## Background
A warehouse-systems integrator installs fleets of transport vehicles in its customers' halls and runs them by radio from its own fleet software. It needs a driverless, laser-guided low-lift pallet truck that works among people on foot. Its technicians service the trucks on site with hand tools and a hoist. The maker is a steel fabricator. At this volume it can carry casting patterns, forming moulds and small plastic moulds, but no press tools or large injection moulds.

## Goals
- Carry 2,000 kg at a load centre 600 mm from the fork heels.
- Drive laden at 1.5 m/s on the level, and climb short 5% ramps.
- Lift a pallet at least 75 mm clear of the floor within 5 s.
- Find its way without guides in the floor, seeing over loads up to 1.8 m high.
- Drive laden for 3 hours between charges, and charge unattended.
- Let a person on foot take over and drive it.
- 120 trucks a year.

## Constraints
- Pallets are 1,000 x 1,200 mm, entered from the 1,000 mm side. Each pocket spans 80 to 360 mm from the pallet's middle and is 115 mm high. Boards 20 mm thick cross it at floor level; from 700 to 1,080 mm in, the floor is open.
- At most 2,200 mm long, 1,050 mm wide and 2,400 mm high; 700 kg with battery; turning radius 2,100 mm.
- Dry indoor concrete, with hollows up to 8 mm deep.
- The charging station has 100 A contacts 181 and 277 mm above the floor, and two signal contacts at 229 mm, 39 mm either side of the middle. They reach up to 60 mm behind the truck's front edge.
- ISO 3691-4 for driverless trucks; ISO 13854 for gaps that could trap fingers.

# The design

**What the brief loads**

Truck and load come to about 2,600 kg. Rolling resistance at 2% is 2,600 x 9.81 x 0.02 = 510 N, and a 5% ramp brings it to 1,790 N. The load's centre lies 1,092 mm behind the drive wheel. The load rollers stand 1,470 mm behind it as the lift starts and 1,409 mm at the top, so the fork end carries 74 to 78% of the load, up to 15.2 kN. The drive end takes 4.4 to 5 kN.

**1. No mast: the whole fork frame rises**

The pallet needs only 75 mm of clearance. A mast would add length and block the view for nothing. Instead a fork frame, with the battery in its bay, rises 120 mm from a drive frame that stays down. The fork tops go from 85 to 205 mm.

**2. One steered drive wheel**

Two driven wheels steering by their speed difference would turn the truck about their own axle. The fixed rollers in the forks, 1.4 m away under some 16 kN, would then drag sideways with about 8 kN. One wheel that steers ±90° puts the turning centre on the rollers' axis. The bumper then sweeps 1.83 m. Two sprung castors beside the wheel keep the truck upright.

**3. Forks and rollers that fit the pockets**

- The forks measure 680 mm over both, 20 mm inside the pockets on each side. Each is a 165 x 55 mm channel of 6 mm S355 with two 12 x 25 mm ribs. Bending is estimated at 141 MPa, still to be tested.
- Each fork has two Ø84 rollers in a bogie instead of one, which halves the load to about 4 kN a roller. The fork's top is cut away over them; a full top would leave room for Ø79 at most.
- From lowered to raised, the load rollers dip below board height only between 836 and 1,059 mm from the heel, inside the open floor.
- Two skids and a nylon roller in each tip wedge it up onto a bottom board. With the forks fully in, the nylon roller rests on the far board and holds the tip about 10 mm up until the lift starts.
- The carrier hubs hang 11 mm above the floor, and alone would drag over the edge of a 20 mm board once the load rollers have left it. So the same skids and Ø40 roller, turned round, stand heelward of each hub. On a board they hold it at 11 + 10 = 21 mm.

**4. One ram lifts heel and tip together**

A ram at each fork would let the lighter fork run ahead: a load 100 mm off the middle puts 69% on one side. One ram lifts the frame, and a parallelogram of 169 mm links keeps it level. The lower links are rockers, whose short arms push a rod through each fork to swing the rollers down.

- Ram: 2,000 kg, with the fork frame and battery, asks about 22.7 kN. On a 45 mm bore that is 143 bar; the relief opens at 190 bar, or 30.2 kN.
- Pump: 35 mm/s takes 3.3 l/min, or 0.8 kW of hydraulic power from a 1.2 kW unit.
- Push rod: 7.9 kN of roller load x 125 mm / 39 mm gives 25 kN, and a load 100 mm off the middle brings one rod to 25 + 9.6 = 35 kN. A 28 mm square bar, 1,017 mm between pins, buckles at 103 kN; a 20 mm bar would buckle at 27 kN.
- Torsion tube between the rockers, 50 x 6 mm: the off-centre load leaves 9.6 kN on a 60 mm arm, about 35 MPa.

**5. A drive wheel that keeps its grip**

On a trailing arm pivoted 300 mm away and 200 mm up, the brake's 3.3 kN would change the wheel's load by 2.2 kN. So the drive unit slides upright on two 22 mm pillars, 10 mm down and 5 mm up. Two 1,430 N springs and the unit's 80 kg press the empty truck's wheel down with 3.6 kN. In an 8 mm hollow, at least 2.8 kN remains. Laden, the unit meets its upper stops and the wheel carries up to 8 kN.

- Traction: 4.77 N m x 24 x 0.92 = 105 N m, or 913 N at a 115 mm radius, against 510 N. The ramp asks 205 N m against a 300 N m peak.
- Brake: 16 N m x 24 = 384 N m, or 3.3 kN. The laden truck stops from 1.5 m/s in 0.9 m on the level and 1.4 m down the ramp, before reaction time and without counting rolling resistance.
- Steering: turning the wheel on the spot asks about 0.7 x 8 kN x 19 mm = 106 N m. The servo gives 1.27 x 40 x 5 x 0.8, or about 200 N m.
- The motor stands on the sliding plate and drives down through the steering axis, so its cables do not twist. A sealed four-point bearing carries the gearbox.

**6. Eyes above the load, and at ankle height**

Two posts carry the control box with the lidar on top, looking out above 2.1 m. A 1.8 m load rises to about 1.9 m. A camera watches the floor ahead. Two 270° safety scanners stand upside down in their guards on the corners of a 20 mm steel bumper, and look out about 145 mm up. Upright they would look out at about 200 mm, over a person lying down. The charging plates sit 41 mm behind the bumper's front edge, within the contacts' reach.

**7. A tiller between the posts**

The tiller steers through an encoder. The posts leave a hand room for only ±35° of swing, so that range commands the wheel's full ±90°. This is quicker than a driver may expect. So by hand the traction drive allows 1 m/s straight on, and evenly less as the wheel turns, down to 0.3 m/s at 90°. The safety controller reads speed and angle, and stops a truck that goes faster.

**8. Gaps between two moving frames**

The bay swings 11 mm away from the covers at half lift and returns. Its front stands 26 mm from the side panels at the closest, above ISO 13854's 25 mm. Its front lips are cut back to 28 mm beside the posts: at 25 mm, one bolt head on each post would come within 24 mm of them, and now it keeps 26 mm. Soft rubber covers the gaps.

**9. Cables and hose across the lift**

The battery cables hang in a half circle between two clamps; the loop rises half as far as the forks and keeps its radius. One DN6 hose with a single 100 mm bend feeds the ram, and a burst valve sits in its port. The head's harness climbs inside the posts.

**Making, at 120 a year**

- Frames, links, posts and bumper: laser-cut S355 and S235, and S690 for the carrier arms, folded or welded, then powder coated. Pivot holes are reamed after welding, because welding moves them.
- Control box and lid: laser-cut, folded sheet steel.
- Pins and axles: 42CrMo4, turned and ground; the pins are also hardened.
- Covers: vacuum-formed ABS with draft; openings are routed.
- Wheel centre and tiller arm: sand cast, machined only at their seats.
- Tiller console: two small PC-ABS mouldings without slides. Throttle wings: sintered PA12, no mould.
- Bought: motor, gearbox, brake, encoders, servo, slewing bearing, castors, ram, pump, battery, drives, scanners, lidar, computer, bearings and bushes.

**Assembly**

1. Weld, ream and coat the frames; press in the bushes.
2. Fit the castors, then the motor plate with its pillars and springs.
3. Raise the gearbox from below and bolt it on; fit drives, motor, servo and pump.
4. Build bogies, carriers and rods into the forks.
5. Join the frames at the rockers, ram and upper links.
6. Fit hood, tiller, posts, side panels and the prewired control box.
7. Bolt on bumper, scanners and contact box.
8. Lower in the battery, clamp it and fit the caps and lid.
9. Shim the castors, set both push rods, and test the stop circuit.

For service the battery lifts out from above. Two windows in its tray then reach the ram's upper pin and the pump's screws. A panel opens the hood.

**Check against the brief**

- 2,000 kg at 600 mm: lift force met; strength to be tested. The weak spot is the roller carriers' arms, estimated at 290 MPa when a laden bogie skids sideways. S355 would leave 355 / 290 = 1.2 against yield, so they are cut from S690: 690 / 290 = 2.4. With the load 100 mm off the middle, one side's arms bear about 290 x 0.69 / 0.5 = 400 MPa, which leaves 1.7. Their welds are to be tested for fatigue.
- 1.5 m/s laden: met, 750°/s on a Ø230 wheel.
- 5% ramp: met, for short climbs only; it exceeds the continuous torque.
- Lift: met, 85 mm clear with the suspension settled, in 3.4 s.
- View over 1.8 m loads: met, the lidar looks out at 2.13 m over a load raised to about 1.9 m.
- Finding its way, and fleet control by radio: lidar and WLAN client are fitted. The interface to the integrator's software is still to be agreed, and both are to be tested in a hall.
- 3 hours: met by calculation, 4.8 kWh at about 1.1 kW gives 4.4 h, and 3.5 h once the battery has aged to 80%.
- Unattended charging: contacts match the station; docking to be tested.
- Driving by hand: to be tested with drivers, because of the quick steering noted above. With its speed limit the drive end swings sideways fastest at 53°, 0.59 m/s x sin 53° = 0.47 m/s, against 1.5 m/s without it.
- Pockets: met, 85 mm forks in 115 mm. With both rollers of a fork on a board, its tip reaches 107 mm.
- Climbing the boards: to be tested, and a weak spot. The rollers heelward of the carrier hubs keep these 21 - 20 = 1 mm clear of a board. They stand 131 mm behind the last load roller, so a narrower board reaches them late: on one of 120 mm the hubs slide 11 mm along its top, but meet no edge. If they catch or wear in the test, these rollers must sit about 4 mm lower, since the carriers' levers leave them only 4 mm to move closer to the load rollers.
- Length 1,998, width 936, height 2,148 mm: met.
- Turning radius 1.83 m: met.
- Mass: about 600 kg by estimate; to be weighed.
- 8 mm hollows: met. Laden, the castors then reach their stops and the drive wheel keeps about 4 kN.
- ISO 13854: met only as drawn, 26 mm between the bay and the side panels, the posts and their bolt heads. That leaves 1 mm for welding, pin play and formed panels. Their tolerances must be added up before release, and the bay's lips and the panels' edges cut back by whatever exceeds it.
- ISO 3691-4: not met yet, and to be tested. Driving forks first relies on simple tip sensors, so it must be slow.

**To be done next**

Watch the way beyond the fork tips with a safety-rated sensor that also limits the speed; type and place are to be worked out, also with a pallet on the forks. The model that follows doesn't have it yet. It holds up the truck's release, and so do the fatigue test of the carrier arms' welds and the sum of tolerances at the 26 mm gaps.

design.py (build123d, millimetres) builds the pieces and their assembly, and ends with product, the parts list, where each made piece names the folder of its shop programs. Its other words: bodies: what moves as one, the first standing still; joins: how the copies of a body hold; joints: a tree, each at 0 in the pose drawn; stops: copies that meet at the end of a range; loops: pins that close a linkage; couples: gears, screws, belts and cables; rolls: how it runs on the floor; springs: their two ends; cables: drawn only; order: each copy with the way it comes from, and how far; show: about six seconds of the product at work; along: threaded on before the wire is fixed; carries: the load of its use; yearly: how many are made in a year; spec: the ratings, loads, sizes and flows of such a product; drives: what moves each axis; tools: tool points with their payload; unit: two parts of one bought reducer or screw. Part 1 of 6:

FILE: design.py
"""Laser-guided low-lift pallet truck, 2,000 kg. x runs along the forks from their heel; the near side is -y."""
from functools import cache
from math import acos, atan2, cos, degrees, hypot, pi, radians, sin, sqrt, tan

from build123d import *


SIDES = (-1, 1)
ADD, CUT, COMMON = Mode.ADD, Mode.SUBTRACT, Mode.INTERSECT
PITCH = {3: 0.5, 4: 0.7, 5: 0.8, 6: 1, 8: 1.25, 10: 1.5, 12: 1.75, 20: 2.5}
CLEAR = {3: 3.4, 4: 4.5, 5: 5.5, 6: 6.6, 8: 9, 10: 11, 12: 13.5}
CLINCH_HOLE = {4: 5.4, 5: 6.4, 6: 8.7}
WASHER_T = 1.6
PANEL_HOLE = 22.5  # IEC 60947-5-1 buttons of 22 mm

# Forks, for 1,000 x 1,200 pallets
FORK_LENGTH, FORK_WIDTH, FORK_SPREAD, FORK_TOP, FORK_DEPTH, FORK_T = 1150, 165, 680, 85, 55, 6
FORK_Y = (FORK_SPREAD - FORK_WIDTH) / 2
FORK_TAIL, NOSE_X, NOSE_ANGLE, NOSE_T = -100, 1020, 20, 5
NOSE_APEX = NOSE_X + FORK_WIDTH / 2 / tan(radians(NOSE_ANGLE))
NOSE_R = (NOSE_APEX - FORK_LENGTH) / (1 / sin(radians(NOSE_ANGLE)) - 1)
TIP_SENSOR_Z, RIB, RIB_Z, RIB_END, WEB_T = 64, (12, 25), 32, 810, 8
NOSE_CHIN, ENTRY_AT, ENTRY_D, ENTRY_W, ENTRY_PIN, SKID_T = 36, (1090, 30), 40, 30, 8, 6
HUB_ROLLER, HUB_ROLLER_Y = (802, 30), FORK_Y + 38.5  # beside the push rod, and 4 mm heelward of the carrier's levers
CONDUIT, CONDUIT_T, CONDUIT_END, PALLET_SENSOR = 12, 1.5, 1010, (-120, 120)
CONDUIT_Y, CONDUIT_Z = FORK_Y - FORK_WIDTH / 2 + 14, FORK_TOP - FORK_T - CONDUIT / 2
ROLLER_D, ROLLER_W, ROLLER_CORE, ROLLER_PITCH = 84, 70, 68, 90
TYRE_KEYS, TYRE_KEY = (-12, 0, 12), (4, 1.5)
LIFT = 120

# Lift linkage: pivots as (x, z) with the forks down
ROCKER_PIVOT, ROCKER_ANCHOR, ROD_HEEL = (-138, 108), (-296, 168), (-174, 60)
LINK_PIVOT, LINK_ANCHOR, LINK_Y = (-262, 600), (-420, 660), 299
CYLINDER_FOOT, TORSION_AT, TORSION_D, TORSION_T = (-296, 308), (-220, 129), 50, 6
CARRIER_PIVOT, ROD_TIP, BOGIE_PIVOT = (853, 30), (843, 69), (978, ROLLER_D / 2)
PIN_D, BUSH_D, SMALL_PIN_D, SMALL_BUSH_D, PIN_PLAY = 20, 23, 16, 18, 0.05
PIN_TIGHT, PIN_SEAT, PIN_SPARE, BEARING_BORE = 0.04, 10, 1.2, 46.98  # 47 N7
PIN_HEAD, KEEPER_R = 36, 16.5
EYE_T, LUG_T, LUG_GAP, THRUST_T = 25, 12, 28, 1.2  # the thrust washers are picked at each joint for 0.3 mm of end play
GRIP = LUG_GAP + 2 * LUG_T
LUG_WALL, LUG_BEAM, BEAM, BEAM_T = 36, 40, 60, 5
ROD_BAR, ROD_START, EYE_REACH, YOKE_REACH = 28, 110, 80, 66
STUD, STUD_IN, STUD_FLATS, STUD_HEXAGON, ROD_NUT = 92, 24, 24, 14, 30  # right and left hand: a turn sets the rod by 5 mm, up to 8 mm either way, and a jam nut locks each end
HUB_D, HUB_BORE, HUB_LENGTH, HUB_RING, HUB_UNDER, BOSS_D, BOSS_LENGTH = 38, 20.5, 130, 27, -17, 32, 11
ARM_Y, ARM_T, ARM_HUMP = 54.5, 15, (20, 12, 23)
CARRIER_LOCK, TRUNNION_LOCK, LOCK_OFFSET, PULLER_THREAD = 5, 4, 8.5, 8
BOGIE_T, AXLE_LENGTH, AXLE_SEAT, AXLE_THREAD, ROLLER_SPACER, TRUNNION_SEAT = 10, 73, 19.98, 19, 20.3, 16.03
ROLLER_BEARING_W, ROLLER_WASHER_T = 14, 2  # a washer outside each inner ring takes the roller's side force to the bogie plate, after 0.4 mm of end play
AXLE_SHOULDER = ROLLER_SPACER - 0.5

# Battery bay
BAY_FRONT, BAY_HALF, BAY_TOP, BAY_T, BAY_R, BAY_RETURN = -320, 380, 885, 6, 10, 341
FINGER_GAP = 26  # ISO 13854: no rigid edges close on each other below 25 mm as the bay swings and rises
SCREEN_X, SCREEN_Z, RETURN_NOTCH, BAY_WAY = -298, 750, (365, 570), 42  # the bay's front stands that far behind the posts
TRAY_X, TRAY_Z, BATTERY_TOP, TRAY_WINDOW = -226, 224, 700, (45, 220, 540, 630, 20)
BATTERY_W, BATTERY_D, BATTERY_X, CLAMP_Y = 645, 196, -105, 150
CAP_Y, LID_TOP, LID_SCREW_Y, LID_SCREW_Z = 262, 903, 200, 832
CAP_TOP, CAP_FLAT, HUMP_X, HUMP_H, LID_POST = 904, -215, -50, 36, (-265, 246)
CAP_SEATS = [(-192, 348, CAP_TOP), (-172, 348, CAP_TOP), (HUMP_X, 346, CAP_TOP + 24)]
CAP_SCREWS, CAP_BUFFER, BUFFER_HOLE = [seat[:2] for seat in CAP_SEATS], (-24, -320), 8

# Drive frame
WALL_X, WALL_T, FRAME_Y, FRAME_T, FRAME_TOP, DECK_T = -332, 8, 313, 12, 909, 8
FRAME_OUT, DECK_TOP = FRAME_Y + FRAME_T, FRAME_TOP + DECK_T
CASTOR_X, CASTOR_Y, CASTOR_TOP, CASTOR_D, CASTOR_W, CASTOR_TRAIL, SHIM_T = -470, 240, 145, 100, 40, 30, 3
CASTOR_TRAVEL, CASTOR_POT, CASTOR_SEAT, CASTOR_FITTED = (-6, 12), 50, 160, 72
CASTOR_HOLES = [(u, v) for u in (-40, 40) for v in (-30, 30)]
LIFT_SWITCHES, SWITCH_LENGTH = [(-356, LINK_ANCHOR[1] + s * 46) for s in SIDES], 40
LEAD_WINDOW, BATTERY_WINDOW = (-150, 66, 385, 475, 20), (84, 152, 450, 494, 12)
LEAD_PITCH, WALL_CLAMP, BEAM_CLAMP, LOOP_Z = 20, (115, 425), (220, BATTERY_TOP - BEAM / 2), 347  # the middle of the battery cables' loop, which rises half as far as the forks
CHARGE_CLAMPS, CHARGE_CLAMP_H, LEDGE_WAY = ((-170, 214), (-490, 680)), 30, (-568, 268)  # on the skirt as (y, z), and on the near frame side as (x, z)
FLAP_HALF, FLAP_Z, FLAP_T, STRIP_T, FLAP_SCREWS = 322, 882, 3, 2, [(y, 898) for y in (-285, -115, 115, 285)]
LEAD_CLIPS = [(s * CONDUIT_Y, z) for s in SIDES for z in (280, 500)]

# Drive unit, about the steering axis
STEER_X, WHEEL_D, WHEEL_W, WHEEL_RIM, WHEEL_WEB = -492, 230, 75, 190, (14, 28)
WHEEL_Z = WHEEL_D / 2
GEARBOX_TOP, RING_T, SLEW_H, PLATE_T, LAYSHAFT_Y = 306, 22, 28, 20, 70
PLATE_Z = GEARBOX_TOP + RING_T + SLEW_H
PLATE_TOP = PLATE_Z + PLATE_T
MOTOR_TOP, BRAKE_TOP = PLATE_TOP + 220, PLATE_TOP + 272
MODULE, RING_TEETH, PINION_TEETH, BACKLASH = 2.5, 90, 18, 0.15
PINION_Y, PINION_Z = MODULE * (RING_TEETH + PINION_TEETH) / 2, GEARBOX_TOP + 2
HELICAL_RATIO, BEVEL_RATIO, HELICAL_CASE_R = 4, 6, 64
TURRET_ROOM = LAYSHAFT_Y + HELICAL_CASE_R + 6  # the radius that the frame leaves free for the helical stage as it steers
HOME_SWITCH, HOME_LENGTH, HOME_GAP = (0, -107), 62, 5  # 1 mm over the head of the flag screw
GAUGE_ANGLE, GAUGE_PILOT, SLEW_DOWEL, DOWEL_LENGTH, DOWEL_HOLE = 246, 52, 10, 30, 14
DIAMOND_D, DIAMOND_LAND, DIAMOND_WAIST = 9.9, 2, 8  # the dowel centres the slewing ring; the diamond pin clocks it, and takes up 0.2 mm either way between their holes
DIAMOND_TIP, DIAMOND_SHANK, SHANK_LENGTH, SHANK_TIGHT = DOWEL_HOLE - 0.5, 6, 12, 0.02  # 6 p6
DROOP, BUMP = 10, 5  # the unit slides upright on two pillars: the wheel drops so far into a hollow, and rises so far to its stops
PILLAR_Y, PILLAR_D, SLEEVE_D, SLEEVE_BORE, SLEEVE_LENGTH, SLEEVE_BUSH = 275, 22, 40, 25, 128, 30
LEDGE_TOP, GUIDE_LEDGE_Z, KEEPER_T, KEEPER_REACH = PLATE_Z - DROOP, PLATE_Z + SLEEVE_LENGTH + BUMP + 3, 5, 24
PILLAR_FOOT, PILLAR_TOP = LEDGE_TOP - FRAME_T, GUIDE_LEDGE_Z + FRAME_T
SPRING_Y, SPRING_OD, SPRING_WIRE, SPRING_FITTED, SPRING_FREE = 215, 46, 7, 90, 116
SPRING_COILS = 7.5  # 55 N/mm: the pair and the unit's weight press the wheel down with 3.6 kN

# Electrics and hydraulics under the hood: places as (y, z)
HEAT_X, HEAT_T = WALL_X - WALL_T, 8
HEAT_SCREWS = [(y, z) for y in (-88, 260) for z in (528, 878)]
TRACTION_DRIVE, STEERING_DRIVE, FUSE_BLOCK, CONTACTORS = (165, 770), (198, 555), (-5, 700), [(y, 560) for y in (-62, 12, 86)]
IO_MODULE, PUMP, PUMP_BOLTS, PUMP_PORT_X = (-5, 842), (-175, 630), [(-30, -15), (30, -15)], -30
G_QUARTER, G_PITCH, PORT_DEPTH = 13.2, 1.34, 12  # G1/4 ports, ISO 1179
HOSE_Y, HOSE_D, HOSE_BEND, HOSE_LEAN = -100, 13, 100, (10, 35)  # DN6 to EN 857 2SC; it leaves the pump and the ram so many degrees off the plumb
ELBOW_REACH, ELBOW_LEG, HOSE_END, VALVE_LENGTH, RAM_PORT = 21, 16, 44, 41, 56
PUMP_PORT_Y, RAM_PORT_Y = HOSE_Y - ELBOW_REACH - PUMP[0], HOSE_Y + ELBOW_REACH + VALVE_LENGTH

# Body covers
SKIRT_X, SKIRT_HALF, SKIRT_END, SKIRT_T, SKIRT_Z, RIM_Z, RIM_T, RIM_CHAMFER = -670, 368, -546, 6, 60, 235, 20, 16
BAND_H, BAND_T, BAND_Y, CROWN_R = 36, 2, 110, 2200
HOOD_Z, HOOD_INSET, HOOD_END, SEAM_Z, COVER_TOP, COVER_END, SHELL = RIM_Z + RIM_T, 20, -482, 800, 945, -326, 3
HOOD_HALF = SKIRT_HALF - HOOD_INSET
KNEE_Z, KNEE_R, LEAN, DRAFT = 560, 1500, 12, tan(radians(1.5))
PANEL_HALF, PANEL_TOP, PANEL_GAP, PANEL_SCREW_Y, PANEL_SCREW_Z = 240, 796, 1, 200, 768
HOOD_SCREWS, SIDE_SCREWS = [(-497, 330), (-497, 560)], [(-378, 788), (-385, 208)]
SIDE_X, SIDE_TOP, FACET_ANGLE, VENT_W = -556, 926, 30, 6
VENTS = [((-421 - 2.6 * k, 824 - 18 * k), (-393 - 2.6 * k, 824 - 18 * k)) for k in range(10)] + [((-452, 286 + 18 * k), (-388, 286 + 18 * k)) for k in range(4)]
WELL_R, HOOD_STOP, STOP_DISH, POD_Y, POD_Z, POD_FLOOR = 56, (-505, 140), (30, 4), 175, 853, -535
PANEL_END, GUARD_LAP = BAY_FRONT - FINGER_GAP, 20  # the last of each side is soft

# Bumper, scanners and charging contacts
BUMPER_Z, BUMPER_T, BUMPER_HALF = 92, 20, 468
BUMPER_BOLTS = [(-690, 185), (-775, 185)]
LEDGE_SCREWS = [(-667, 215), (-662, 262)]
SCANNER_AT, GUARD_H, GUARD_T, GUARD_BACK, GUARD_SCREWS = (-726, 410), 122, 5, -36, [(8, -22), (8, 22)]
GUARD_WAIST, PLUG_HOLE, SCANNER_EXIT = 28, 16, (0, 50)
BOX_FRONT, BOX_BACK, BOX_HALF, BOX_Z, BOX_H, THIN = -790, -669, 100, 140, 178, 2
BOX_SCREW, INSULATOR_T, INSULATOR_SCREW_Y, CONTACT_T, POCKET = (-700, 78), 18, 85, 12, 13  # the plates lie 1 mm below the face, where no flat thing can bridge them
INSULATOR_SEAT = 9
CHARGE_PLATE, CHARGE_Z, CHARGE_SCREW_Y, PILOT_PLATE, PILOT_Y = (174, 42), 48, 55, (62, 22), 39

# Posts
POST_X, POST_SHIFT, POST_W, POST_T, POST_KNEE, POST_ANGLE, POST_R, POST_TOP = -388, 138, 128, 12, 1160, 25, 350, 1840
TUBE, TUBE_T, TUBE_TOP = 40, 2, 1572
POST_SLOTS, SLOT_W = [((-247, 1460), (-301, 1325)), ((-345, 1232), (-376, 1112))], 60
POST_BOLTS = [(-425, 738), (-425, 780), (-365, 738), (-347, 780)]
HEAD_SCREWS, HEAD_STOP, STOP_WELL = [(-292, z) for z in (1590, 1700, 1810)], (-249, 1602), 60

# Control box, about the middle of its front opening
HEAD_X, HEAD_Z, HEAD_D, HEAD_HALF, HEAD_H, HEAD_CHAMFER, DOOR_D = -371, 1703, 184, FRAME_OUT, 189, (35, 52), 37
SCREEN, SCREEN_SCREWS = (270, 190), [(y, z) for y in (-129, 129) for z in (-70, 70)]
BUTTONS = [(y, z) for y in (-168, -226) for z in (50, 0, -50)]
LOCKS, SPEAKER_Y, SPEAKER_SCREWS = [(-270, -107), (-270, 107)], 228, (-30, 30)
RAIL_X, RAIL_Y, RAIL_T, DOOR_REST, LOCK_TURN = 5, 290, 6, (-272, 0), 90
HINGE_OUT, HINGE_Z, DOOR_SWING = 7, (-90, 90), 110  # on the far side
SPOT_X, SPOT_Y, SPOT_Z, SPOT_DIP, SPOT_WAY, SPOT_SCREWS = 88, -208, 62, 15, (38, 0), [(x, y) for x in (22, 54) for y in (-18, 18)]  # the spot falls 7 m ahead
BEACON_X, BEACON_SCREWS, ANTENNA = 110, (-45, 45), (140, 200)
COWL_HALF, COWL_TOP, COWL_BACK, COWL_SCREW = 100, 402, 176, (37, 224)
COWL_PEAK, COWL_SHOULDER, COWL_NOSE, COWL_CHIN = (-46, 45, COWL_TOP), (-44, COWL_HALF, 339), (-122, 45, 278), 253
CAMERA_SIZE, CAMERA_UP, CAMERA_DIP, CAMERA_SCREWS, VISOR_TOP = (50, 24, 22), 16, 30, [(6, -6), (6, -15)], 328
LIDAR_X, LIDAR_Z, LIDAR_SCREWS, LEVEL_T = 40, 377, [(-29, -29), (29, 29), (-29, 29), (29, -29)], 6
PILLARS, ROOF_T, ROOF_WAY = [(22, 0), (110, -28), (110, 28)], 5, (70, 0)
MOUNT_X, MOUNT_T, MOUNT_SCREWS = 174, 4, [(y, z) for y in (-230, 230) for z in (-120, 120)]
COMPUTER, SAFETY, RADIO, CONVERTER, BOARD_AT = (105, 60), (-150, 55), (150, -105), (20, -105), (-140, -75)
BOARD, BOARD_HOLES = (130, 90), [(u, v) for u in (-60, 60) for v in (-40, 40)]
BOARD_PLUGS = {"supply": (-49, -35), "computer": (-15, -35), "buttons": (34, -35), "speaker": (-42, 35), "far beacon": (-14, 35), "spot": (14, 35), "near beacon": (42, 35)}

# Tiller, about its hinge
TILLER_X, TILLER_Z, TILLER_TILT, TILLER_SWING = -424, 988, 30, 35  # pulled down, it keeps a hand clear of the posts; its stops stand for 90 degrees at the wheel
TILT_R, TILT_SWITCH_Y, TILT_SWITCH_LENGTH, BELLY_STROKE = 25, 36, 50, 4
NECK_TOP, NECK_LEAN, NECK_HALF, ARM_HALF, CAP_D = (-77, 167), 30, 25, 55, 78
SPINDLE_R, COLLAR_Z, STOP_R, STOP_D, WELL_SCREW_R = 25, -60, 28, 6, 46
ARM_BOTTOM, POCKET_Y, COIL_R, COIL_WIRE, COIL_TURNS, COIL_PRELOAD = -32, 38, 14.5, 3.8, 5.25, 32
POCKET_FRONT = -(SPINDLE_R - ARM_BOTTOM * sin(radians(TILLER_TILT))) / cos(radians(TILLER_TILT))
HANDLE_HALF, YOKE_T, BAR_AT, BAR_D, CONSOLE_HALF, PEG_R, THROTTLE = 189, 12, (12, 116), 16, 42, 17, 20
NECK_SCREWS, BAR_THREAD = (-20, 20), 18


def circle_of(count, radius, first=0):
    return [(radius * cos(a), radius * sin(a)) for a in (radians(first + 360 * k / count) for k in range(count))]


INNER_BOLTS, OUTER_BOLTS, MOTOR_BOLTS = circle_of(8, 58), circle_of(8, 89, 22.5), circle_of(4, 95, 45)
BRAKE_BOLTS, ENCODER_BOLTS, SERVO_BOLTS, WHEEL_BOLTS = circle_of(3, 56), circle_of(2, 36, 90), circle_of(4, 50, 45), circle_of(5, 40, 90)
WELL_SCREWS, HOUSING_SCREWS, TILLER_CAP_SCREWS = circle_of(4, WELL_SCREW_R, 45), circle_of(4, 43), circle_of(4, 26, 45)
SLEW_DOWELS, GAUGE_AT, GAUGE_BOLTS = circle_of(2, 89), circle_of(1, PINION_Y, GAUGE_ANGLE)[0], circle_of(2, 36)
TILT_SWITCH, TILT_FLAG = (0, -TILT_R), circle_of(1, TILT_R, -90 - TILLER_TILT / 2)[0]  # they face each other from 6 to 24 degrees; at both ends the truck brakes


# ---------------------------------------------------------------- sketches and features

def chain(corners, closed):
    """Edges through corners (u, v) or (u, v, radius)."""
    points, runs = [Vector(c[0], c[1]) for c in corners], []
    for k, (p, c) in enumerate(zip(points, corners)):
        if len(c) < 3 or not c[2]:
            runs.append([p])
            continue
        a, b = (points[k - 1] - p).normalized(), (points[(k + 1) % len(points)] - p).normalized()
        half = acos(a.dot(b)) / 2
        runs.append([p + a * (c[2] / tan(half)), p + (a + b).normalized() * (c[2] / sin(half) - c[2]), p + b * (c[2] / tan(half))])
    edges = []
    for run, after in zip(runs, runs[1:] + runs[:1] * closed):
        if len(run) == 3:
            edges.append(Edge.make_three_point_arc(*run))
        if (after[0] - run[-1]).length > 1e-6:
            edges.append(Edge.make_line(run[-1], after[0]))
    return Wire(edges)


def upward(wire):
    face = Face(wire)
    return face if face.normal_at().Z > 0 else -face


def outline(*corners):
    return upward(chain(corners, True))


def shifted(corners, by, closed=False):
    """The same corners with every edge moved to its left."""
    points, out = [Vector(c[0], c[1]) for c in corners], []
    for k, (p, c) in enumerate(zip(points, corners)):
        a = (p - points[k - 1] if k or closed else points[1] - p).normalized()
        b = (points[(k + 1) % len(points)] - p).normalized() if k + 1 < len(points) or closed else a
        q = p + Vector(0, 0, 1).cross(a + b) * (by / (1 + a.dot(b)))
        out.append((q.X, q.Y, c[2] - by * (1 if a.cross(b).Z > 0 else -1) if len(c) > 2 and c[2] else 0))
    return out


def strip(path, thickness):
    """The section of a bent sheet that lies to the left of a path."""
    return outline(*path, *shifted(path, thickness)[::-1])


def both_ways(half, axis=1):
    """Corners of one half, followed by their mirror image."""
    return half + [tuple(-v if k == axis else v for k, v in enumerate(c)) for c in half[::-1] if c[axis]]


def rect(u0, u1, v0, v1, r=0):
    return outline((u0, v0, r), (u1, v0, r), (u1, v1, r), (u0, v1, r))


def centred(width, height, r=0, at=(0, 0)):
    return rect(at[0] - width / 2, at[0] + width / 2, at[1] - height / 2, at[1] + height / 2, r)


def disc(d, at=(0, 0)):
    return Face(Wire.make_circle(d / 2, Plane((*at, 0))))


def belt(*circles):
    """The outline stretched round circles (u, v, radius), listed anticlockwise."""
    leave = [atan2(b[1] - a[1], b[0] - a[0]) - acos((a[2] - b[2]) / hypot(b[0] - a[0], b[1] - a[1])) for a, b in zip(circles, circles[1:] + circles[:1])]
    on = lambda c, a: (c[0] + c[2] * cos(a), c[1] + c[2] * sin(a))
    edges = []
    for k, c in enumerate(circles):
        edges.append(Edge.make_three_point_arc(on(c, leave[k - 1]), on(c, leave[k - 1] + (leave[k] - leave[k - 1]) % (2 * pi) / 2), on(c, leave[k])))
        edges.append(Edge.make_line(on(c, leave[k]), on(circles[(k + 1) % len(circles)], leave[k])))
    return upward(Wire(edges))


def slot(a, b, width):
    return belt((*a, width / 2), (*b, width / 2))


def arc_slot(radius, width, first, last):
    on = lambda r, a: Vector(r * cos(radians(a)), r * sin(radians(a)))
    tip = lambda a, way: on(radius, a) + on(width / 2, a + 90 * way)
    inner, outer, mid = radius - width / 2, radius + width / 2, (first + last) / 2
    return upward(Wire([Edge.make_three_point_arc(*three) for three in (
        (on(outer, first), on(outer, mid), on(outer, last)), (on(outer, last), tip(last, 1), on(inner, last)),
        (on(inner, last), on(inner, mid), on(inner, first)), (on(inner, first), tip(first, -1), on(outer, first)))]))


def stop_slot(radius, pin, middle, swing):
    """A curved slot whose ends stop a pin at that swing either way."""
    reach = swing - degrees(0.2 / radius)
    return arc_slot(radius, pin + 0.4, middle - reach, middle + reach)


def hexagon(flats):
    return outline(*circle_of(6, flats / sqrt(3)))


def gear(teeth):
    """Involute spur teeth of 20 degrees, one tooth on +x."""
    pitch = MODULE * teeth / 2
    base, root, tip = pitch * cos(radians(20)), pitch - 1.25 * MODULE, pitch + MODULE
    involute = lambda r: tan(acos(base / r)) - acos(base / r) if r > base else 0
    half = lambda r: (pi * MODULE / 2 - BACKLASH) / (2 * pitch) + involute(pitch) - involute(r)
    foot, edges = max(base, root), []
    for k in range(teeth):
        at = lambda r, way, n=k: (r * cos(2 * pi * n / teeth + way * half(r)), r * sin(2 * pi * n / teeth + way * half(r)))
        for way in SIDES:
            edges.append(Edge.make_three_point_arc(at(foot, way), at(pitch, way), at(tip, way)))
            if foot > root:
                edges.append(Edge.make_line(at(root, way), at(foot, way)))
        edges += [Edge.make_line(at(tip, -1), at(tip, 1)), Edge.make_line(at(root, 1), at(root, -1, k + 1))]
    return upward(Wire.combine(edges)[0])


def plane(axis, at):
    """Sketch planes: (y, z) across x, (x, z) across y, (x, y) across z."""
    return {"x": Plane.YZ.offset(at), "y": Plane.XZ.offset(-at), "z": Plane.XY.offset(at)}[axis]


def pad(sketch, axis, start, end, mode=ADD):
    """Extrudes sketches along an axis, or along the normal of a plane, from start to end."""
    base = plane(axis, start) if isinstance(axis, str) else axis.offset(start)
    faces = [base * f for s in (sketch if isinstance(sketch, list) else [sketch]) for f in s.faces()]
    extrude(faces, amount=abs(end - start), dir=base.z_dir * (-1 if axis == "y" else 1) * (1 if end > start else -1), mode=mode)


def holes(d, spots, axis, start, end):
    pad([disc(d, at) for at in spots], axis, start, end, CUT)


def spin(profile, mode=ADD, place=Location()):
    """Revolves a profile (radius, z) about the z axis of a place."""
    frame = Plane(place)
    revolve(place * (Plane.XZ * outline(*profile)), Axis(frame.origin, frame.z_dir), mode=mode)


def toward(point, way, across=None):
    return Location(Plane(point, x_dir=across, z_dir=way))


def blind_thread(d, depth, place):
    """A tapped hole down the -z of a place, with its pilot and the drill's point."""
    core, end = (d - PITCH[d]) / 2, depth + 2 * PITCH[d]
    spin([(0, 0), (d / 2, 0), (d / 2, -depth), (core, -depth), (core, -end), (0, -end - 0.6 * core)], CUT, place)


def moved(spots, by):
    return [(u + by[0], v + by[1]) for u, v in spots]


def less(a, b):
    return (a[0] - b[0], a[1] - b[1])


UP, DOWN, FRONT, BACK, NEAR, FAR = (0, 0, 1), (0, 0, -1), (-1, 0, 0), (1, 0, 0), (0, -1, 0), (0, 1, 0)


# ---------------------------------------------------------------- forks and battery bay

NOSE_LEG = Vector(cos(radians(NOSE_ANGLE)), sin(radians(NOSE_ANGLE)))


def make_fork():
    half, under, foot = FORK_WIDTH / 2, FORK_TOP - FORK_T, FORK_TOP - FORK_DEPTH
    shoulder = (NOSE_APEX - NOSE_X - 6) * tan(radians(NOSE_ANGLE))
    with BuildPart() as fork:
        pad(strip(both_ways([(half, 0), (half, FORK_TOP, 14)], 0), FORK_T), "x", FORK_TAIL, NOSE_X)
        pad(outline((FORK_TAIL, 0), (NOSE_X, 0), (NOSE_X, 20), (875, 13, 100), (835, 13, 20), (815, 24, 20), (760, foot, 100), (FORK_TAIL, foot)), "y", -half, half, CUT)
        pad(outline(*both_ways([(NOSE_X, -62), (NOSE_X + 6, -62), (NOSE_X + 6, -shoulder), (NOSE_APEX, 0, NOSE_R)])), "z", under, FORK_TOP)
        pad(outline(*both_ways([(902, -49, 8), (1052, -49, 20), (1088, -34, 10)])), "z", under, FORK_TOP, CUT)  # roller window
        pad(rect(806, 886, -32, 32, 8), "z", under, FORK_TOP, CUT)  # room for the rod's eye
        holes(PIN_D, [CARRIER_PIVOT], "y", -half, half)
    return fork.part


def make_fork_nose():
    start, top = Vector(NOSE_X, -FORK_WIDTH / 2) + NOSE_LEG * 2, FORK_TOP - FORK_T
    with BuildPart() as nose:
        pad(strip(both_ways([(start.X, start.Y), (NOSE_APEX, 0, NOSE_R)]), NOSE_T), "z", NOSE_CHIN, top)
        for s in SIDES:  # the legs ramp up to the tip
            leg = Plane((start.X, s * start.Y, 0), x_dir=(NOSE_LEG.X, s * NOSE_LEG.Y, 0), z_dir=(NOSE_LEG.Y * s, -NOSE_LEG.X, 0))
            pad(outline((0, 20), (72, NOSE_CHIN), (0, NOSE_CHIN)), leg, 0, -s * NOSE_T)
        holes(12, [(0, TIP_SENSOR_Z)], "x", FORK_LENGTH - 10, FORK_LENGTH)  # tip sensor
    return nose.part


def make_fork_skid():
    """It wedges the tip onto a pallet's bottom board, which the entry roller then holds down for the load rollers. Turned round, it does so for the carrier's hub as the forks leave"""
    x, under = 0, FORK_TOP - FORK_T
    return flat_piece(outline((x, under), (x, 56), (x - 14, 42, 8), (x - 14, 16, 8), (x + 8, 14, 20), (x + 47, 26, 3), (x + 47, under)), SKID_T, (ENTRY_PIN, [(x, ENTRY_AT[1])]))


def make_entry_roller():
    return turned(sleeve(ENTRY_D, ENTRY_PIN + 0.3, ENTRY_W, 1))


def make_fork_conduit():
    """It keeps the tip sensor's lead from the rod and from splinters"""
    with BuildPart() as tube:
        pad(disc(CONDUIT) - disc(CONDUIT - 2 * CONDUIT_T), "x", FORK_TAIL, CONDUIT_END)
    return tube.part


def bay_side(side):
    bend = BAY_R + BAY_T
    with BuildPart() as wall:
        pad(strip([(BAY_FRONT, -BAY_RETURN), (BAY_FRONT, -BAY_HALF, bend), (0, -BAY_HALF, bend), (0, -BAY_RETURN)], BAY_T), "z", 40, BAY_TOP)
        pad(outline((BAY_FRONT, 40), (0, 40), (0, 52), (-24, 52), (-95, 42, 120), (-200, 84, 120), (BAY_FRONT, 84)), "y", -BAY_HALF, -BAY_RETURN, CUT)
        pad(rect(-RETURN_NOTCH[0], 0, RETURN_NOTCH[1], BAY_TOP + 10, 6), "x", BAY_FRONT, BAY_FRONT + 2 * BAY_T, CUT)  # clear of the post and its bolt heads
        holes(BAY_WAY, [ROCKER_PIVOT], "y", -BAY_HALF, -BAY_RETURN)  # way in for the rocker's pin
        if side > 0:
            holes(BAY_WAY, [LINK_PIVOT], "y", -BAY_HALF, -BAY_RETURN)  # way in for the bar that bores the six upper lugs in line
            mirror(about=Plane.XZ, mode=Mode.REPLACE)
    return wall.part


def make_near_bay_side():
    return bay_side(-1)


def make_far_bay_side():
    return bay_side(1)


def make_bay_back():
    inner = FORK_Y - FORK_WIDTH / 2 - 1
    with BuildPart() as wall:
        pad(outline(*both_ways([(inner, 52, 5), (inner, FORK_TOP), (BAY_RETURN, FORK_TOP), (BAY_RETURN, BAY_TOP), (CAP_Y, BAY_TOP), (CAP_Y, 846)], 0)), "x", -BAY_T, 0)
        holes(6, [(s * LID_SCREW_Y, LID_SCREW_Z) for s in SIDES], "x", -BAY_T, 0)
        holes(12, [PALLET_SENSOR], "x", -BAY_T, 0)
    return wall.part


def cap_top(x):
    return CAP_TOP + HUMP_H * sin(pi / 2 * max(x - CAP_FLAT, 0) / (HUMP_X - CAP_FLAT)) ** 3


BUFFER = toward((*CAP_BUFFER, cap_top(CAP_BUFFER[0])), (cap_top(CAP_BUFFER[0] - 0.5) - cap_top(CAP_BUFFER[0] + 0.5), 0, 1))


@cache
def cap_body(wall, side):
    """The dark shoulder on one wall of the bay, as a solid; it rises to a hump at the back."""
    def section(x):
        top = cap_top(x)
        corners = [(-BAY_HALF - 10, BAY_TOP - 30), (20 - CAP_Y, BAY_TOP - 30), (20 - CAP_Y, top), (-335, top, 25), (-BAY_HALF - 10, top - 1.25 * (top - BAY_TOP - 13))]
        return plane("x", x) * outline(*shifted(corners, wall, True))
    plan = [(SCREEN_X, -348, 20), (SCREEN_X - 33, -BAY_HALF - 1, 11), (0, -BAY_HALF - 1, 17), (0, -CAP_Y, 12), (SCREEN_X, -CAP_Y, 12)]  # its front is set back behind the post
    with BuildPart() as body:
        loft([section(x) for x in range(BAY_FRONT - 10, 11, 20)])
        loft([plane("z", BAY_TOP + rise) * outline(*shifted(plan, wall + rise / 20, True)) for rise in (-20, 70)], ruled=True, mode=COMMON)
        fillet([e for f in body.faces() if abs(f.normal_at().Z) < 0.1 for e in f.edges() if e.bounding_box().min.Z > BAY_TOP], 7 - wall)
        for x, y, z in CAP_SEATS:  # a level seat for each screw
            for way, mode in ((-1, ADD), (1, CUT)):
                flat = 12 + way * wall * tan(radians(30))
                spin([(0, 0), (flat, 0, 5 + way * wall), (flat + 22 * tan(radians(30)), 22 * way), (0, 22 * way)], mode, Pos(x, -y, z - wall))
        if side > 0:
            mirror(about=Plane.XZ, mode=Mode.REPLACE)
    return body.part


def bay_cap(side):
    with BuildPart() as cap:
        add(cap_body(0, side))
        pad(rect(-400, 50, -400, 400), "z", BAY_TOP + 0.3, 1000, COMMON)
        add(cap_body(SHELL, side), mode=CUT)
        holes(CLEAR[6], [(x, side * y) for x, y in CAP_SCREWS], "z", BAY_TOP, 950)
        if side < 0:
            holes(BUFFER_HOLE, [(0, 0)], Plane(BUFFER), -8, 2)
    return cap.part


def make_cap_buffer():
    r = BUFFER_HOLE / 2 + 0.12
    return turned([(0, -7), (r - 1, -7), (r, -5), (r, 0.05), (10, 0.05), (10, 6, 5), (0, 7)])


def make_near_bay_cap():
    return bay_cap(-1)


def make_far_bay_cap():
    return bay_cap(1)


def make_battery_lid():
    with BuildPart() as lid:
        pad(strip([(THIN, 820), (THIN, 851, 5), (-85, LID_TOP, 5), (SCREEN_X, LID_TOP, 5), (SCREEN_X, BAY_TOP + 1)], THIN), "y", 1 - CAP_Y, CAP_Y - 1)
        holes(CLEAR[6], [(s * LID_SCREW_Y, LID_SCREW_Z) for s in SIDES], "x", 0, THIN)
        holes(CLEAR[6], [(LID_POST[0], s * LID_POST[1]) for s in SIDES], "z", LID_TOP - THIN, LID_TOP)
    return lid.part


# ---------------------------------------------------------------- skirt, hood and covers

def body_plan(inset, end):
    """The crowned front and the two round corners, seen from above, from the far side round to the near one."""
    return shifted(both_ways([(end, SKIRT_HALF), (SKIRT_X + 38, SKIRT_HALF, 70), (SKIRT_X, 0, CROWN_R)]), inset)


def setback(z):
    """How far the hood has leant back at a height, and its slope there."""
    start, stop = KNEE_Z - KNEE_R * tan(radians(LEAN / 2)), KNEE_R * sin(radians(LEAN))
    rise = min(max(z - start, 0), stop)
    slope = rise / sqrt(KNEE_R ** 2 - rise ** 2)
    return KNEE_R - sqrt(KNEE_R ** 2 - rise ** 2) + max(z - start - stop, 0) * slope, slope


def hood_section(z, wall, narrower):
    """narrower gives the sides their draft, at each x."""
    back, slope = setback(z)
    plan = [(x + back + wall * (hypot(1, slope) - 1), y, r) for x, y, r in body_plan(HOOD_INSET + wall, -300)]
    return plane("z", z) * outline(*[(x, y - narrower(x) * ((y > 0) - (y < 0)), r) for x, y, r in plan])


@cache
def hood_body(wall):
    return Solid.make_loft([hood_section(z, wall, lambda x: (HOOD_SCREWS[0][0] - 6 - x) * DRAFT).outer_wire() for z in range(200, 861, 30)])


def on_hood(y, z, wall=0):
    """The place on the hood's skin that faces out."""
    point, normal = min(hood_body(wall).find_intersection_points(Axis((-1000, y, z), BACK)), key=lambda hit: hit[0].X)
    return toward(point, normal)


def panel_screw_places():
    return [on_hood(s * PANEL_SCREW_Y, PANEL_SCREW_Z) for s in SIDES]


CHARGE_LEAD, LEAD_HOLE, HARNESS_HOLE, CROWN = (-68, 214), 10, 28, atan2(38, SKIRT_HALF)


def on_crown(y, z):
    """The place on the skirt's crowned front that faces out, with its x upward."""
    way = Vector(-sqrt(CROWN_R ** 2 - y ** 2), y, 0)
    return toward(Vector(SKIRT_X + CROWN_R / cos(CROWN), 0, z) + way, way, UP)


CHARGE_WAY, SKIRT_CLAMP = on_crown(*CHARGE_LEAD), on_crown(*CHARGE_CLAMPS[0])
SCANNER_WAYS = [toward((SKIRT_X + 265 * tan(CROWN), s * 265, 80), (-cos(CROWN), s * sin(CROWN), 0)) for s in SIDES]


def skirt_plate():
    with BuildPart() as skirt:
        pad(strip(body_plan(0, SKIRT_END), SKIRT_T), "z", SKIRT_Z, RIM_Z)
        holes(HARNESS_HOLE, [(0, 0)], Plane(CHARGE_WAY), -10, 1)
        for way in SCANNER_WAYS:
            holes(12, [(0, 0)], Plane(way), -10, 1)
    return skirt.part


def make_skirt():
    with BuildPart() as skirt:
        add(skirt_plate())
        holes(6, [(0, 0)], Plane(SKIRT_CLAMP), -10, 1)  # for the cables' clamp, under the band
    return skirt.part


def make_skirt_band():
    """The rubbing strip under the rim, from the contact box round one corner."""
    with BuildPart() as band:
        pad(strip(body_plan(-BAND_T, SKIRT_END), BAND_T), "z", -BAND_H / 2, BAND_H / 2)
        pad(rect(-700, 0, -400, BAND_Y), "z", -BAND_H, BAND_H, CUT)
    return band.part


def make_skirt_rim():
    with BuildPart() as rim:
        pad(outline(*body_plan(0, SKIRT_END + 20)), "z", RIM_Z, HOOD_Z - RIM_CHAMFER)
        loft([plane("z", HOOD_Z - RIM_CHAMFER + rise) * outline(*body_plan(rise, SKIRT_END + 20)) for rise in (0, RIM_CHAMFER)], ruled=True)
        pad([outline(*body_plan(42, SKIRT_END)), centred(100, 800, at=(SKIRT_END + 50, 0))], "z", RIM_Z, HOOD_Z, CUT)
        holes(2 * TURRET_ROOM, [(STEER_X, 0)], "z", RIM_Z, HOOD_Z)  # the gearbox swings through here when the wheel has dropped
    return rim.part


SERVICE_OPENING = rect(-215, 215, 300, 735, 30)


def make_hood():
    with BuildPart() as hood:
        add(hood_body(0))
        pad(rect(-700, HOOD_END, -400, 400), "z", HOOD_Z + 0.5, SEAM_Z - 1, COMMON)
        add(hood_body(SHELL), mode=CUT)
        pad(SERVICE_OPENING, "x", -700, -540, CUT)
        holes(CLEAR[6], HOOD_SCREWS, "y", -400, 400)
        for place in panel_screw_places():
            holes(9, [(0, 0)], Plane(place), -10, 1)
    return hood.part


def make_service_panel():
    with BuildPart() as panel:
        add(hood_body(-PANEL_GAP - SHELL))
        pad(rect(-700, -540, -PANEL_HALF, PANEL_HALF), "z", HOOD_Z + 1, PANEL_TOP, COMMON)
        add(hood_body(-PANEL_GAP), mode=CUT)
        for place in panel_screw_places():
            holes(CLEAR[6], [(0, 0)], Plane(place), -1, 10)
    return panel.part


TRAY, TRAY_DEPTH = [(-600, -262, 22), (-462, -262, 22), (-462, -112, 22), (-600, -112, 22)], 7
POST_NOTCH = [(-300, 322), (-409, 322, 5), (-409, 282, 5), (-455, 282, 5), (-455, 339, 5), (-300, 339)]
POST_NOTCHES = [outline(*[(c[0], s * c[1], *c[2:]) for c in POST_NOTCH]) for s in SIDES]
COVER_EARS = [rect(s * POST_NOTCH[-1][1], s * 360, SEAM_Z - 10, COVER_TOP + 10) for s in SIDES]  # cut back to the side panels' end
POD_WINDOW, TILLER_OPENING = (112, 56, 10), disc(74, (TILLER_X, 0))


@cache
def cover_body(wall, recesses=True):
    """The top cover as a solid, inside a wall of that thickness."""
    top, floor, flank = COVER_TOP - wall, DECK_TOP + SHELL - wall, wall * tan(radians(22.5))
    with BuildPart() as body:
        loft([hood_section(z, wall, lambda x: (z - SEAM_Z) * DRAFT) for z in (SEAM_Z - 20, top)], ruled=True)
        fillet([e for e in body.faces().sort_by(Axis.Z)[-1].edges() if e.center().X < -301 + setback(top)[0]], 26 - wall)
        if recesses:
            spin([(0, floor), (WELL_R + flank, floor), (WELL_R + flank + top - floor, top, 12 - wall), (WELL_R + 36, top), (WELL_R + 36, top + 5), (0, top + 5)], CUT, Pos(TILLER_X, 0))
            dish, depth = STOP_DISH[0] + wall * tan(radians(15)), STOP_DISH[1]
            lip = dish + depth / tan(radians(30))
            spin([(0, -depth), (dish, -depth, 10 + wall), (lip, 0, 14 - wall), (lip + 8, 0), (lip + 8, 5), (0, 5)], CUT, Pos(*HOOD_STOP, top))
            rim = [((20 - wall) * sin(radians(a)) - 20 * tan(radians(15)), COVER_TOP - 20 + (20 - wall) * cos(radians(a))) for a in (30, 15, 0)]
            steps = [(TRAY_DEPTH / tan(radians(30)) - wall * tan(radians(15)), top - TRAY_DEPTH), *rim, (rim[-1][0], top + 4)]
            loft([plane("z", z) * outline(*shifted(TRAY, inset, True)) for inset, z in steps], ruled=True, mode=CUT)
    return body.part


def make_top_cover():
    with BuildPart() as cover:
        add(cover_body(0))
        add(cover_body(SHELL), mode=CUT)
        pad(rect(-700, COVER_END, -400, 400), "z", SEAM_Z, 1000, COMMON)
        pad([*POST_NOTCHES, TILLER_OPENING], "z", 900, 1000, CUT)
        pad(COVER_EARS, "x", PANEL_END, COVER_END, CUT)
        holes(CLEAR[6], moved(WELL_SCREWS, (TILLER_X, 0)), "z", 900, 1000)
        holes(PANEL_HOLE, [HOOD_STOP], "z", 900, 1000)
        pad(centred(*POD_WINDOW, at=(POD_Y, POD_Z)), "x", -620, -540, CUT)
    return cover.part


def make_gap_flap():
    """Its soft leg covers the gap to the bay's front, which passes it without touching"""
    with BuildPart() as flap:
        pad(strip([(WALL_X, FRAME_TOP), (WALL_X, FLAP_Z, FLAP_T + 1), (SCREEN_X - 1, FLAP_Z)], FLAP_T), "y", -FLAP_HALF, FLAP_HALF)
        holes(CLEAR[5], FLAP_SCREWS, "x", WALL_X, WALL_X + FLAP_T)
    return flap.part


def make_gap_strip():
    """It clamps the flap, and shuts the slot under the top cover's back edge"""
    return flat_piece(rect(-FLAP_HALF, FLAP_HALF, FLAP_Z + 6, COVER_TOP - SHELL - 1, 3), STRIP_T, (CLEAR[5], FLAP_SCREWS))


TRIM_HALF, TRIM_Z, TRIM_OPENING = 88, 850, disc(152, (TILLER_X, 0))
TRIM_CORNERS = [outline((s * (TRIM_HALF - 22), TRIM_Z), (s * TRIM_HALF, TRIM_Z, 21.9), (s * TRIM_HALF, TRIM_Z + 22), (s * (TRIM_HALF + 20), TRIM_Z + 22), (s * (TRIM_HALF + 20), TRIM_Z - 20), (s * (TRIM_HALF - 22), TRIM_Z - 20)) for s in SIDES]


def make_tiller_trim():
    """The raised tongue that runs round the tiller and down the front."""
    with BuildPart() as trim:
        add(cover_body(-0.1 - SHELL, False))
        pad(rect(-TRIM_HALF, TRIM_HALF, TRIM_Z, 1000), "x", -700, COVER_END, COMMON)
        add(cover_body(-0.1, False), mode=CUT)
        pad(TRIM_CORNERS, "x", -700, -500, CUT)
        pad(TRIM_OPENING, "z", COVER_TOP - 1, 1000, CUT)
    return trim.part


def make_key_pod():
    """The pocket in the top cover that holds the key switch and the battery gauge."""
    width, height, r = POD_WINDOW
    with BuildPart() as pod:
        add(cover_body(-2, False))
        pad(centred(width + 14, height + 14, r + 7, (POD_Y, POD_Z)), "x", -620, POD_FLOOR + SHELL, COMMON)
        with BuildPart(mode=CUT):
            add(cover_body(-0.1, False))
            pad(centred(width - 1, height - 1, r - 0.5, (POD_Y, POD_Z)), "x", -620, -500, CUT)
        pad(centred(width - 6, height - 6, r - 3, (POD_Y, POD_Z)), "x", -620, POD_FLOOR, CUT)
        holes(PANEL_HOLE, [(POD_Y + s * 24, POD_Z) for s in SIDES], "x", POD_FLOOR, -500)
    return pod.part


SIDE_TRIMS = [[(-600, 30), (SKIRT_END + 1, 30), (SKIRT_END + 1, HOOD_Z + 1, 4), (-600, HOOD_Z + 1)], [(-468, 30), (-300, 30), (-300, 108)]]
SIDE_CUTS = [outline(*trim) for trim in SIDE_TRIMS] + [slot(a, b, VENT_W) for a, b in VENTS]
SIDE_BOX = (SIDE_X - 6, PANEL_END, SKIRT_Z + 2, SIDE_TOP + 10)


@cache
def side_body(wall, side):
    """A side panel as a solid: a flat face with a broad facet along its front and top."""
    edge = [(-260, 0), (-260, SIDE_TOP), (SIDE_X + (SIDE_TOP - KNEE_Z) * tan(radians(LEAN)), SIDE_TOP, 45), (SIDE_X, KNEE_Z, KNEE_R), (SIDE_X, 268, 15), (-660, 268), (-660, 0)]
    inset = lambda y: (y - HOOD_HALF - 1) / tan(radians(FACET_ANGLE)) + wall / sin(radians(FACET_ANGLE))
    with BuildPart() as body:
        loft([plane("y", side * y) * outline(*shifted(edge, inset(y), True)) for y in (HOOD_HALF - 5, SKIRT_HALF - wall)], ruled=True)
    return body.part


def side_panel(side):
    with BuildPart() as panel:
        add(side_body(0, side))
        add(side_body(SHELL, side), mode=CUT)
        pad(rect(*SIDE_BOX), "y", side * (HOOD_HALF + 1), side * 400, COMMON)
        pad(SIDE_CUTS, "y", -400, 400, CUT)
        holes(CLEAR[6], SIDE_SCREWS, "y", -400, 400)
    return panel.part


def make_near_side_panel():
    return side_panel(-1)


def make_far_side_panel():
    return side_panel(1)


# ---------------------------------------------------------------- bumper, scanners and charging contacts

BUMPER_EDGE = both_ways([(-425, 392), (-530, BUMPER_HALF, 30), (-792, BUMPER_HALF, 75), (-868, 0, 1500)])
SCANNERS = [Pos(SCANNER_AT[0], s * SCANNER_AT[1], BUMPER_Z + BUMPER_T) * Rot(0, 0, s * 135) for s in SIDES]
CONTACT_BOX = Pos(BOX_FRONT, 0, BOX_Z + BOX_H / 2)


def make_bumper():
    inner = [(-425, -374), (-612, -374, 10), (-630, -392, 10), (-712, -392, 35), (-712, -285, 15), (-645, -285, 4), (-659, -125, 4), (-708, -125, 12)]
    with BuildPart() as bumper:
        pad(outline(*BUMPER_EDGE, *both_ways(inner)), "z", BUMPER_Z, BUMPER_Z + BUMPER_T)
        for s, scanner in zip(SIDES, SCANNERS):
            for x, y in BUMPER_BOLTS:
                blind_thread(10, 13, toward((x, s * y, BUMPER_Z), DOWN))
            holes(8, [(x, s * y) for x, y in LEDGE_SCREWS], "z", BUMPER_Z, BUMPER_Z + BUMPER_T)
            holes(CLEAR[5], GUARD_SCREWS, Plane(scanner), -BUMPER_T, 0)
    return bumper.part


def make_scanner_guard():
    with BuildPart() as guard:
        pad(strip([(32, GUARD_H), (GUARD_BACK, GUARD_H, 10), (GUARD_BACK, 0, 10), (30, 0)], GUARD_T), "y", -44, 44)
        pad([outline((14, s * 44), (32, s * 26), (32, s * 44)) for s in SIDES], "z", 0, GUARD_H, CUT)
        holes(5, GUARD_SCREWS, "z", GUARD_H - GUARD_T, GUARD_H)  # it stands upside down
        holes(PLUG_HOLE, [SCANNER_EXIT], "x", GUARD_BACK, GUARD_BACK + GUARD_T)
        pad([rect(s * GUARD_WAIST, s * 60, 62, GUARD_H - 11, 5) for s in SIDES], "x", GUARD_BACK, GUARD_BACK + GUARD_T, CUT)  # clear of the 270 degree field
        holes(CLEAR[5], [(s * 22, 50) for s in SIDES], "x", GUARD_BACK, GUARD_BACK + GUARD_T)
    return guard.part


def make_scanner():
    back = GUARD_BACK + GUARD_T
    with BuildPart() as scanner:
        pad(outline((back, -31, 3), (30, -31, 24), (30, 31, 24), (back, 31, 3)), "z", GUARD_T + 6, 74)
        holes(18, [SCANNER_EXIT], "x", back, back + 8)  # its lead leaves here
        holes(5, [(s * 22, 50) for s in SIDES], "x", back, back + 10)
    return scanner.part


def make_scanner_window():
    with BuildPart() as window:
        spin([(0, 74), (23, 74), (28, 104), (28, 111, 3), (0, 111)])
    return window.part


def make_scanner_socket():
    """M12 A-coded, IEC 61076-2-101"""
    with BuildPart() as socket:
        pad(disc(12), "z", -10, 14)
        pad(hexagon(17), "z", 0, 4)
    return socket.part


def make_scanner_plug():
    return turned([(6, 5), (7.25, 5), (7.25, 30), (4, 42), (0, 42), (0, 15), (6, 15)])

BOX_DEPTH = BOX_BACK - BOX_FRONT


def make_contact_back():
    with BuildPart() as back:
        pad(strip([(0, -BOX_HALF), (BOX_DEPTH, -BOX_HALF, 2 * THIN), (BOX_DEPTH, BOX_HALF, 2 * THIN), (0, BOX_HALF)], THIN), "z", -BOX_H / 2, BOX_H / 2)
        holes(HARNESS_HOLE, [less(CHARGE_LEAD, (0, BOX_Z + BOX_H / 2))], "x", BOX_DEPTH - THIN, BOX_DEPTH)
    return back.part


def make_contact_case():
    legs, half = BOX_DEPTH - THIN, BOX_HALF - THIN
    with BuildPart() as case:
        pad(strip(both_ways([(legs, BOX_H / 2), (0, BOX_H / 2, 2 * THIN)]), THIN), "y", -half, half)
        pad([outline((legs, s * half), (legs - 3, s * half), (legs, s * (half - 3))) for s in SIDES], "z", -BOX_H, BOX_H, CUT)
        pad(centred(140, 124, 8), "x", 0, THIN, CUT)
        holes(CLINCH_HOLE[5], [(s * INSULATOR_SCREW_Y, 0) for s in SIDES], "x", 0, THIN)
        holes(CLINCH_HOLE[6], [(BOX_SCREW[0] - BOX_FRONT, s * BOX_SCREW[1]) for s in SIDES], "z", -BOX_H / 2, THIN - BOX_H / 2)
    return case.part


CONTACT_POCKETS = [(*CHARGE_PLATE, (0, s * CHARGE_Z)) for s in SIDES] + [(*PILOT_PLATE, (s * PILOT_Y, 0)) for s in SIDES]
CONTACT_SCREWS = [(s * CHARGE_SCREW_Y, t * CHARGE_Z) for t in SIDES for s in SIDES] + [(s * PILOT_Y, 0) for s in SIDES]


LUG_REACH, LUG_END = 18, -27
TERMINALS = [Pos(0, s * CHARGE_Z, INSULATOR_T - POCKET) * Rot(0, 0, 90 - 90 * s) for s in SIDES]
LUG_WINDOWS = [slot((0, s * CHARGE_Z), (s * LUG_REACH, s * CHARGE_Z), 20) for s in SIDES]


def contact_pocket(width, height, spot):
    return centred(width + 0.6, height + 0.6, 4.5, spot)


def make_contact_insulator():
    spots = [(s * INSULATOR_SCREW_Y, 0) for s in SIDES]
    with BuildPart() as block:
        pad(centred(2 * BOX_HALF, BOX_H, 4), "z", 0, INSULATOR_T)
        pad([contact_pocket(*pocket) for pocket in CONTACT_POCKETS], "z", INSULATOR_T - POCKET, INSULATOR_T, CUT)
        pad(LUG_WINDOWS, "z", 0, INSULATOR_T, CUT)
        holes(CLEAR[5], CONTACT_SCREWS + spots, "z", 0, INSULATOR_T)
        holes(10, spots, "z", INSULATOR_SEAT, INSULATOR_T)
    return block.part


def contact(size, screws, terminal=False):
    with BuildPart() as plate:
        pad(centred(*size, 4.5), "z", 0, CONTACT_T)
        for u in screws:
            blind_thread(5, 8.2, toward((u, 0, 0), DOWN))
        if terminal:
            blind_thread(6, 7.5, toward((0, 0, 0), DOWN))
    return plate.part


def make_charge_plate():
    return contact(CHARGE_PLATE, (-CHARGE_SCREW_Y, CHARGE_SCREW_Y), terminal=True)


def make_cable_lug():
    """Screwed straight onto the brass, so that no plastic and no screw lies in the 100 A path."""
    with BuildPart() as lug:
        pad(slot((0, 0), (LUG_REACH, 0), 14) - disc(6.4), "z", -2, 0)
        pad(disc(10, (LUG_REACH, 0)), "z", LUG_END, -2)
    return lug.part


def make_pilot_plate():
    return contact(PILOT_PLATE, (0,))


# ---------------------------------------------------------------- posts and control box

HEAD = Pos(HEAD_X, 0, HEAD_Z)
POST_RISE = POST_SHIFT / tan(radians(POST_ANGLE))
TUBE_OFFSET, TUBE_Y = (POST_W - TUBE) / 2, FRAME_OUT - TUBE / 2


def post_line(foot, top, ahead):
    """The S of a post, so far ahead of its middle line."""
    return shifted([(POST_X, foot), (POST_X, POST_KNEE, POST_R), (POST_X + POST_SHIFT, POST_KNEE + POST_RISE, POST_R), (POST_X + POST_SHIFT, top)], ahead)


def post_plate(slots):
    with BuildPart() as plate:
        pad(outline(*post_line(715, POST_TOP, POST_W / 2), *post_line(715, POST_TOP, -POST_W / 2)[::-1]), "y", -POST_T / 2, POST_T / 2)
        if slots:
            pad([slot(a, b, SLOT_W) for a, b in POST_SLOTS], "y", -POST_T, POST_T, CUT)
        for d, spots in ((CLEAR[12], POST_BOLTS), (CLEAR[6], HEAD_SCREWS), (STOP_WELL, [HEAD_STOP]), (16, SIDE_SCREWS[:1])):
            holes(d, spots, "y", -POST_T, POST_T)
    return plate.part


def make_slotted_post():
    return post_plate(True)


def make_plain_post():
    return post_plate(False)
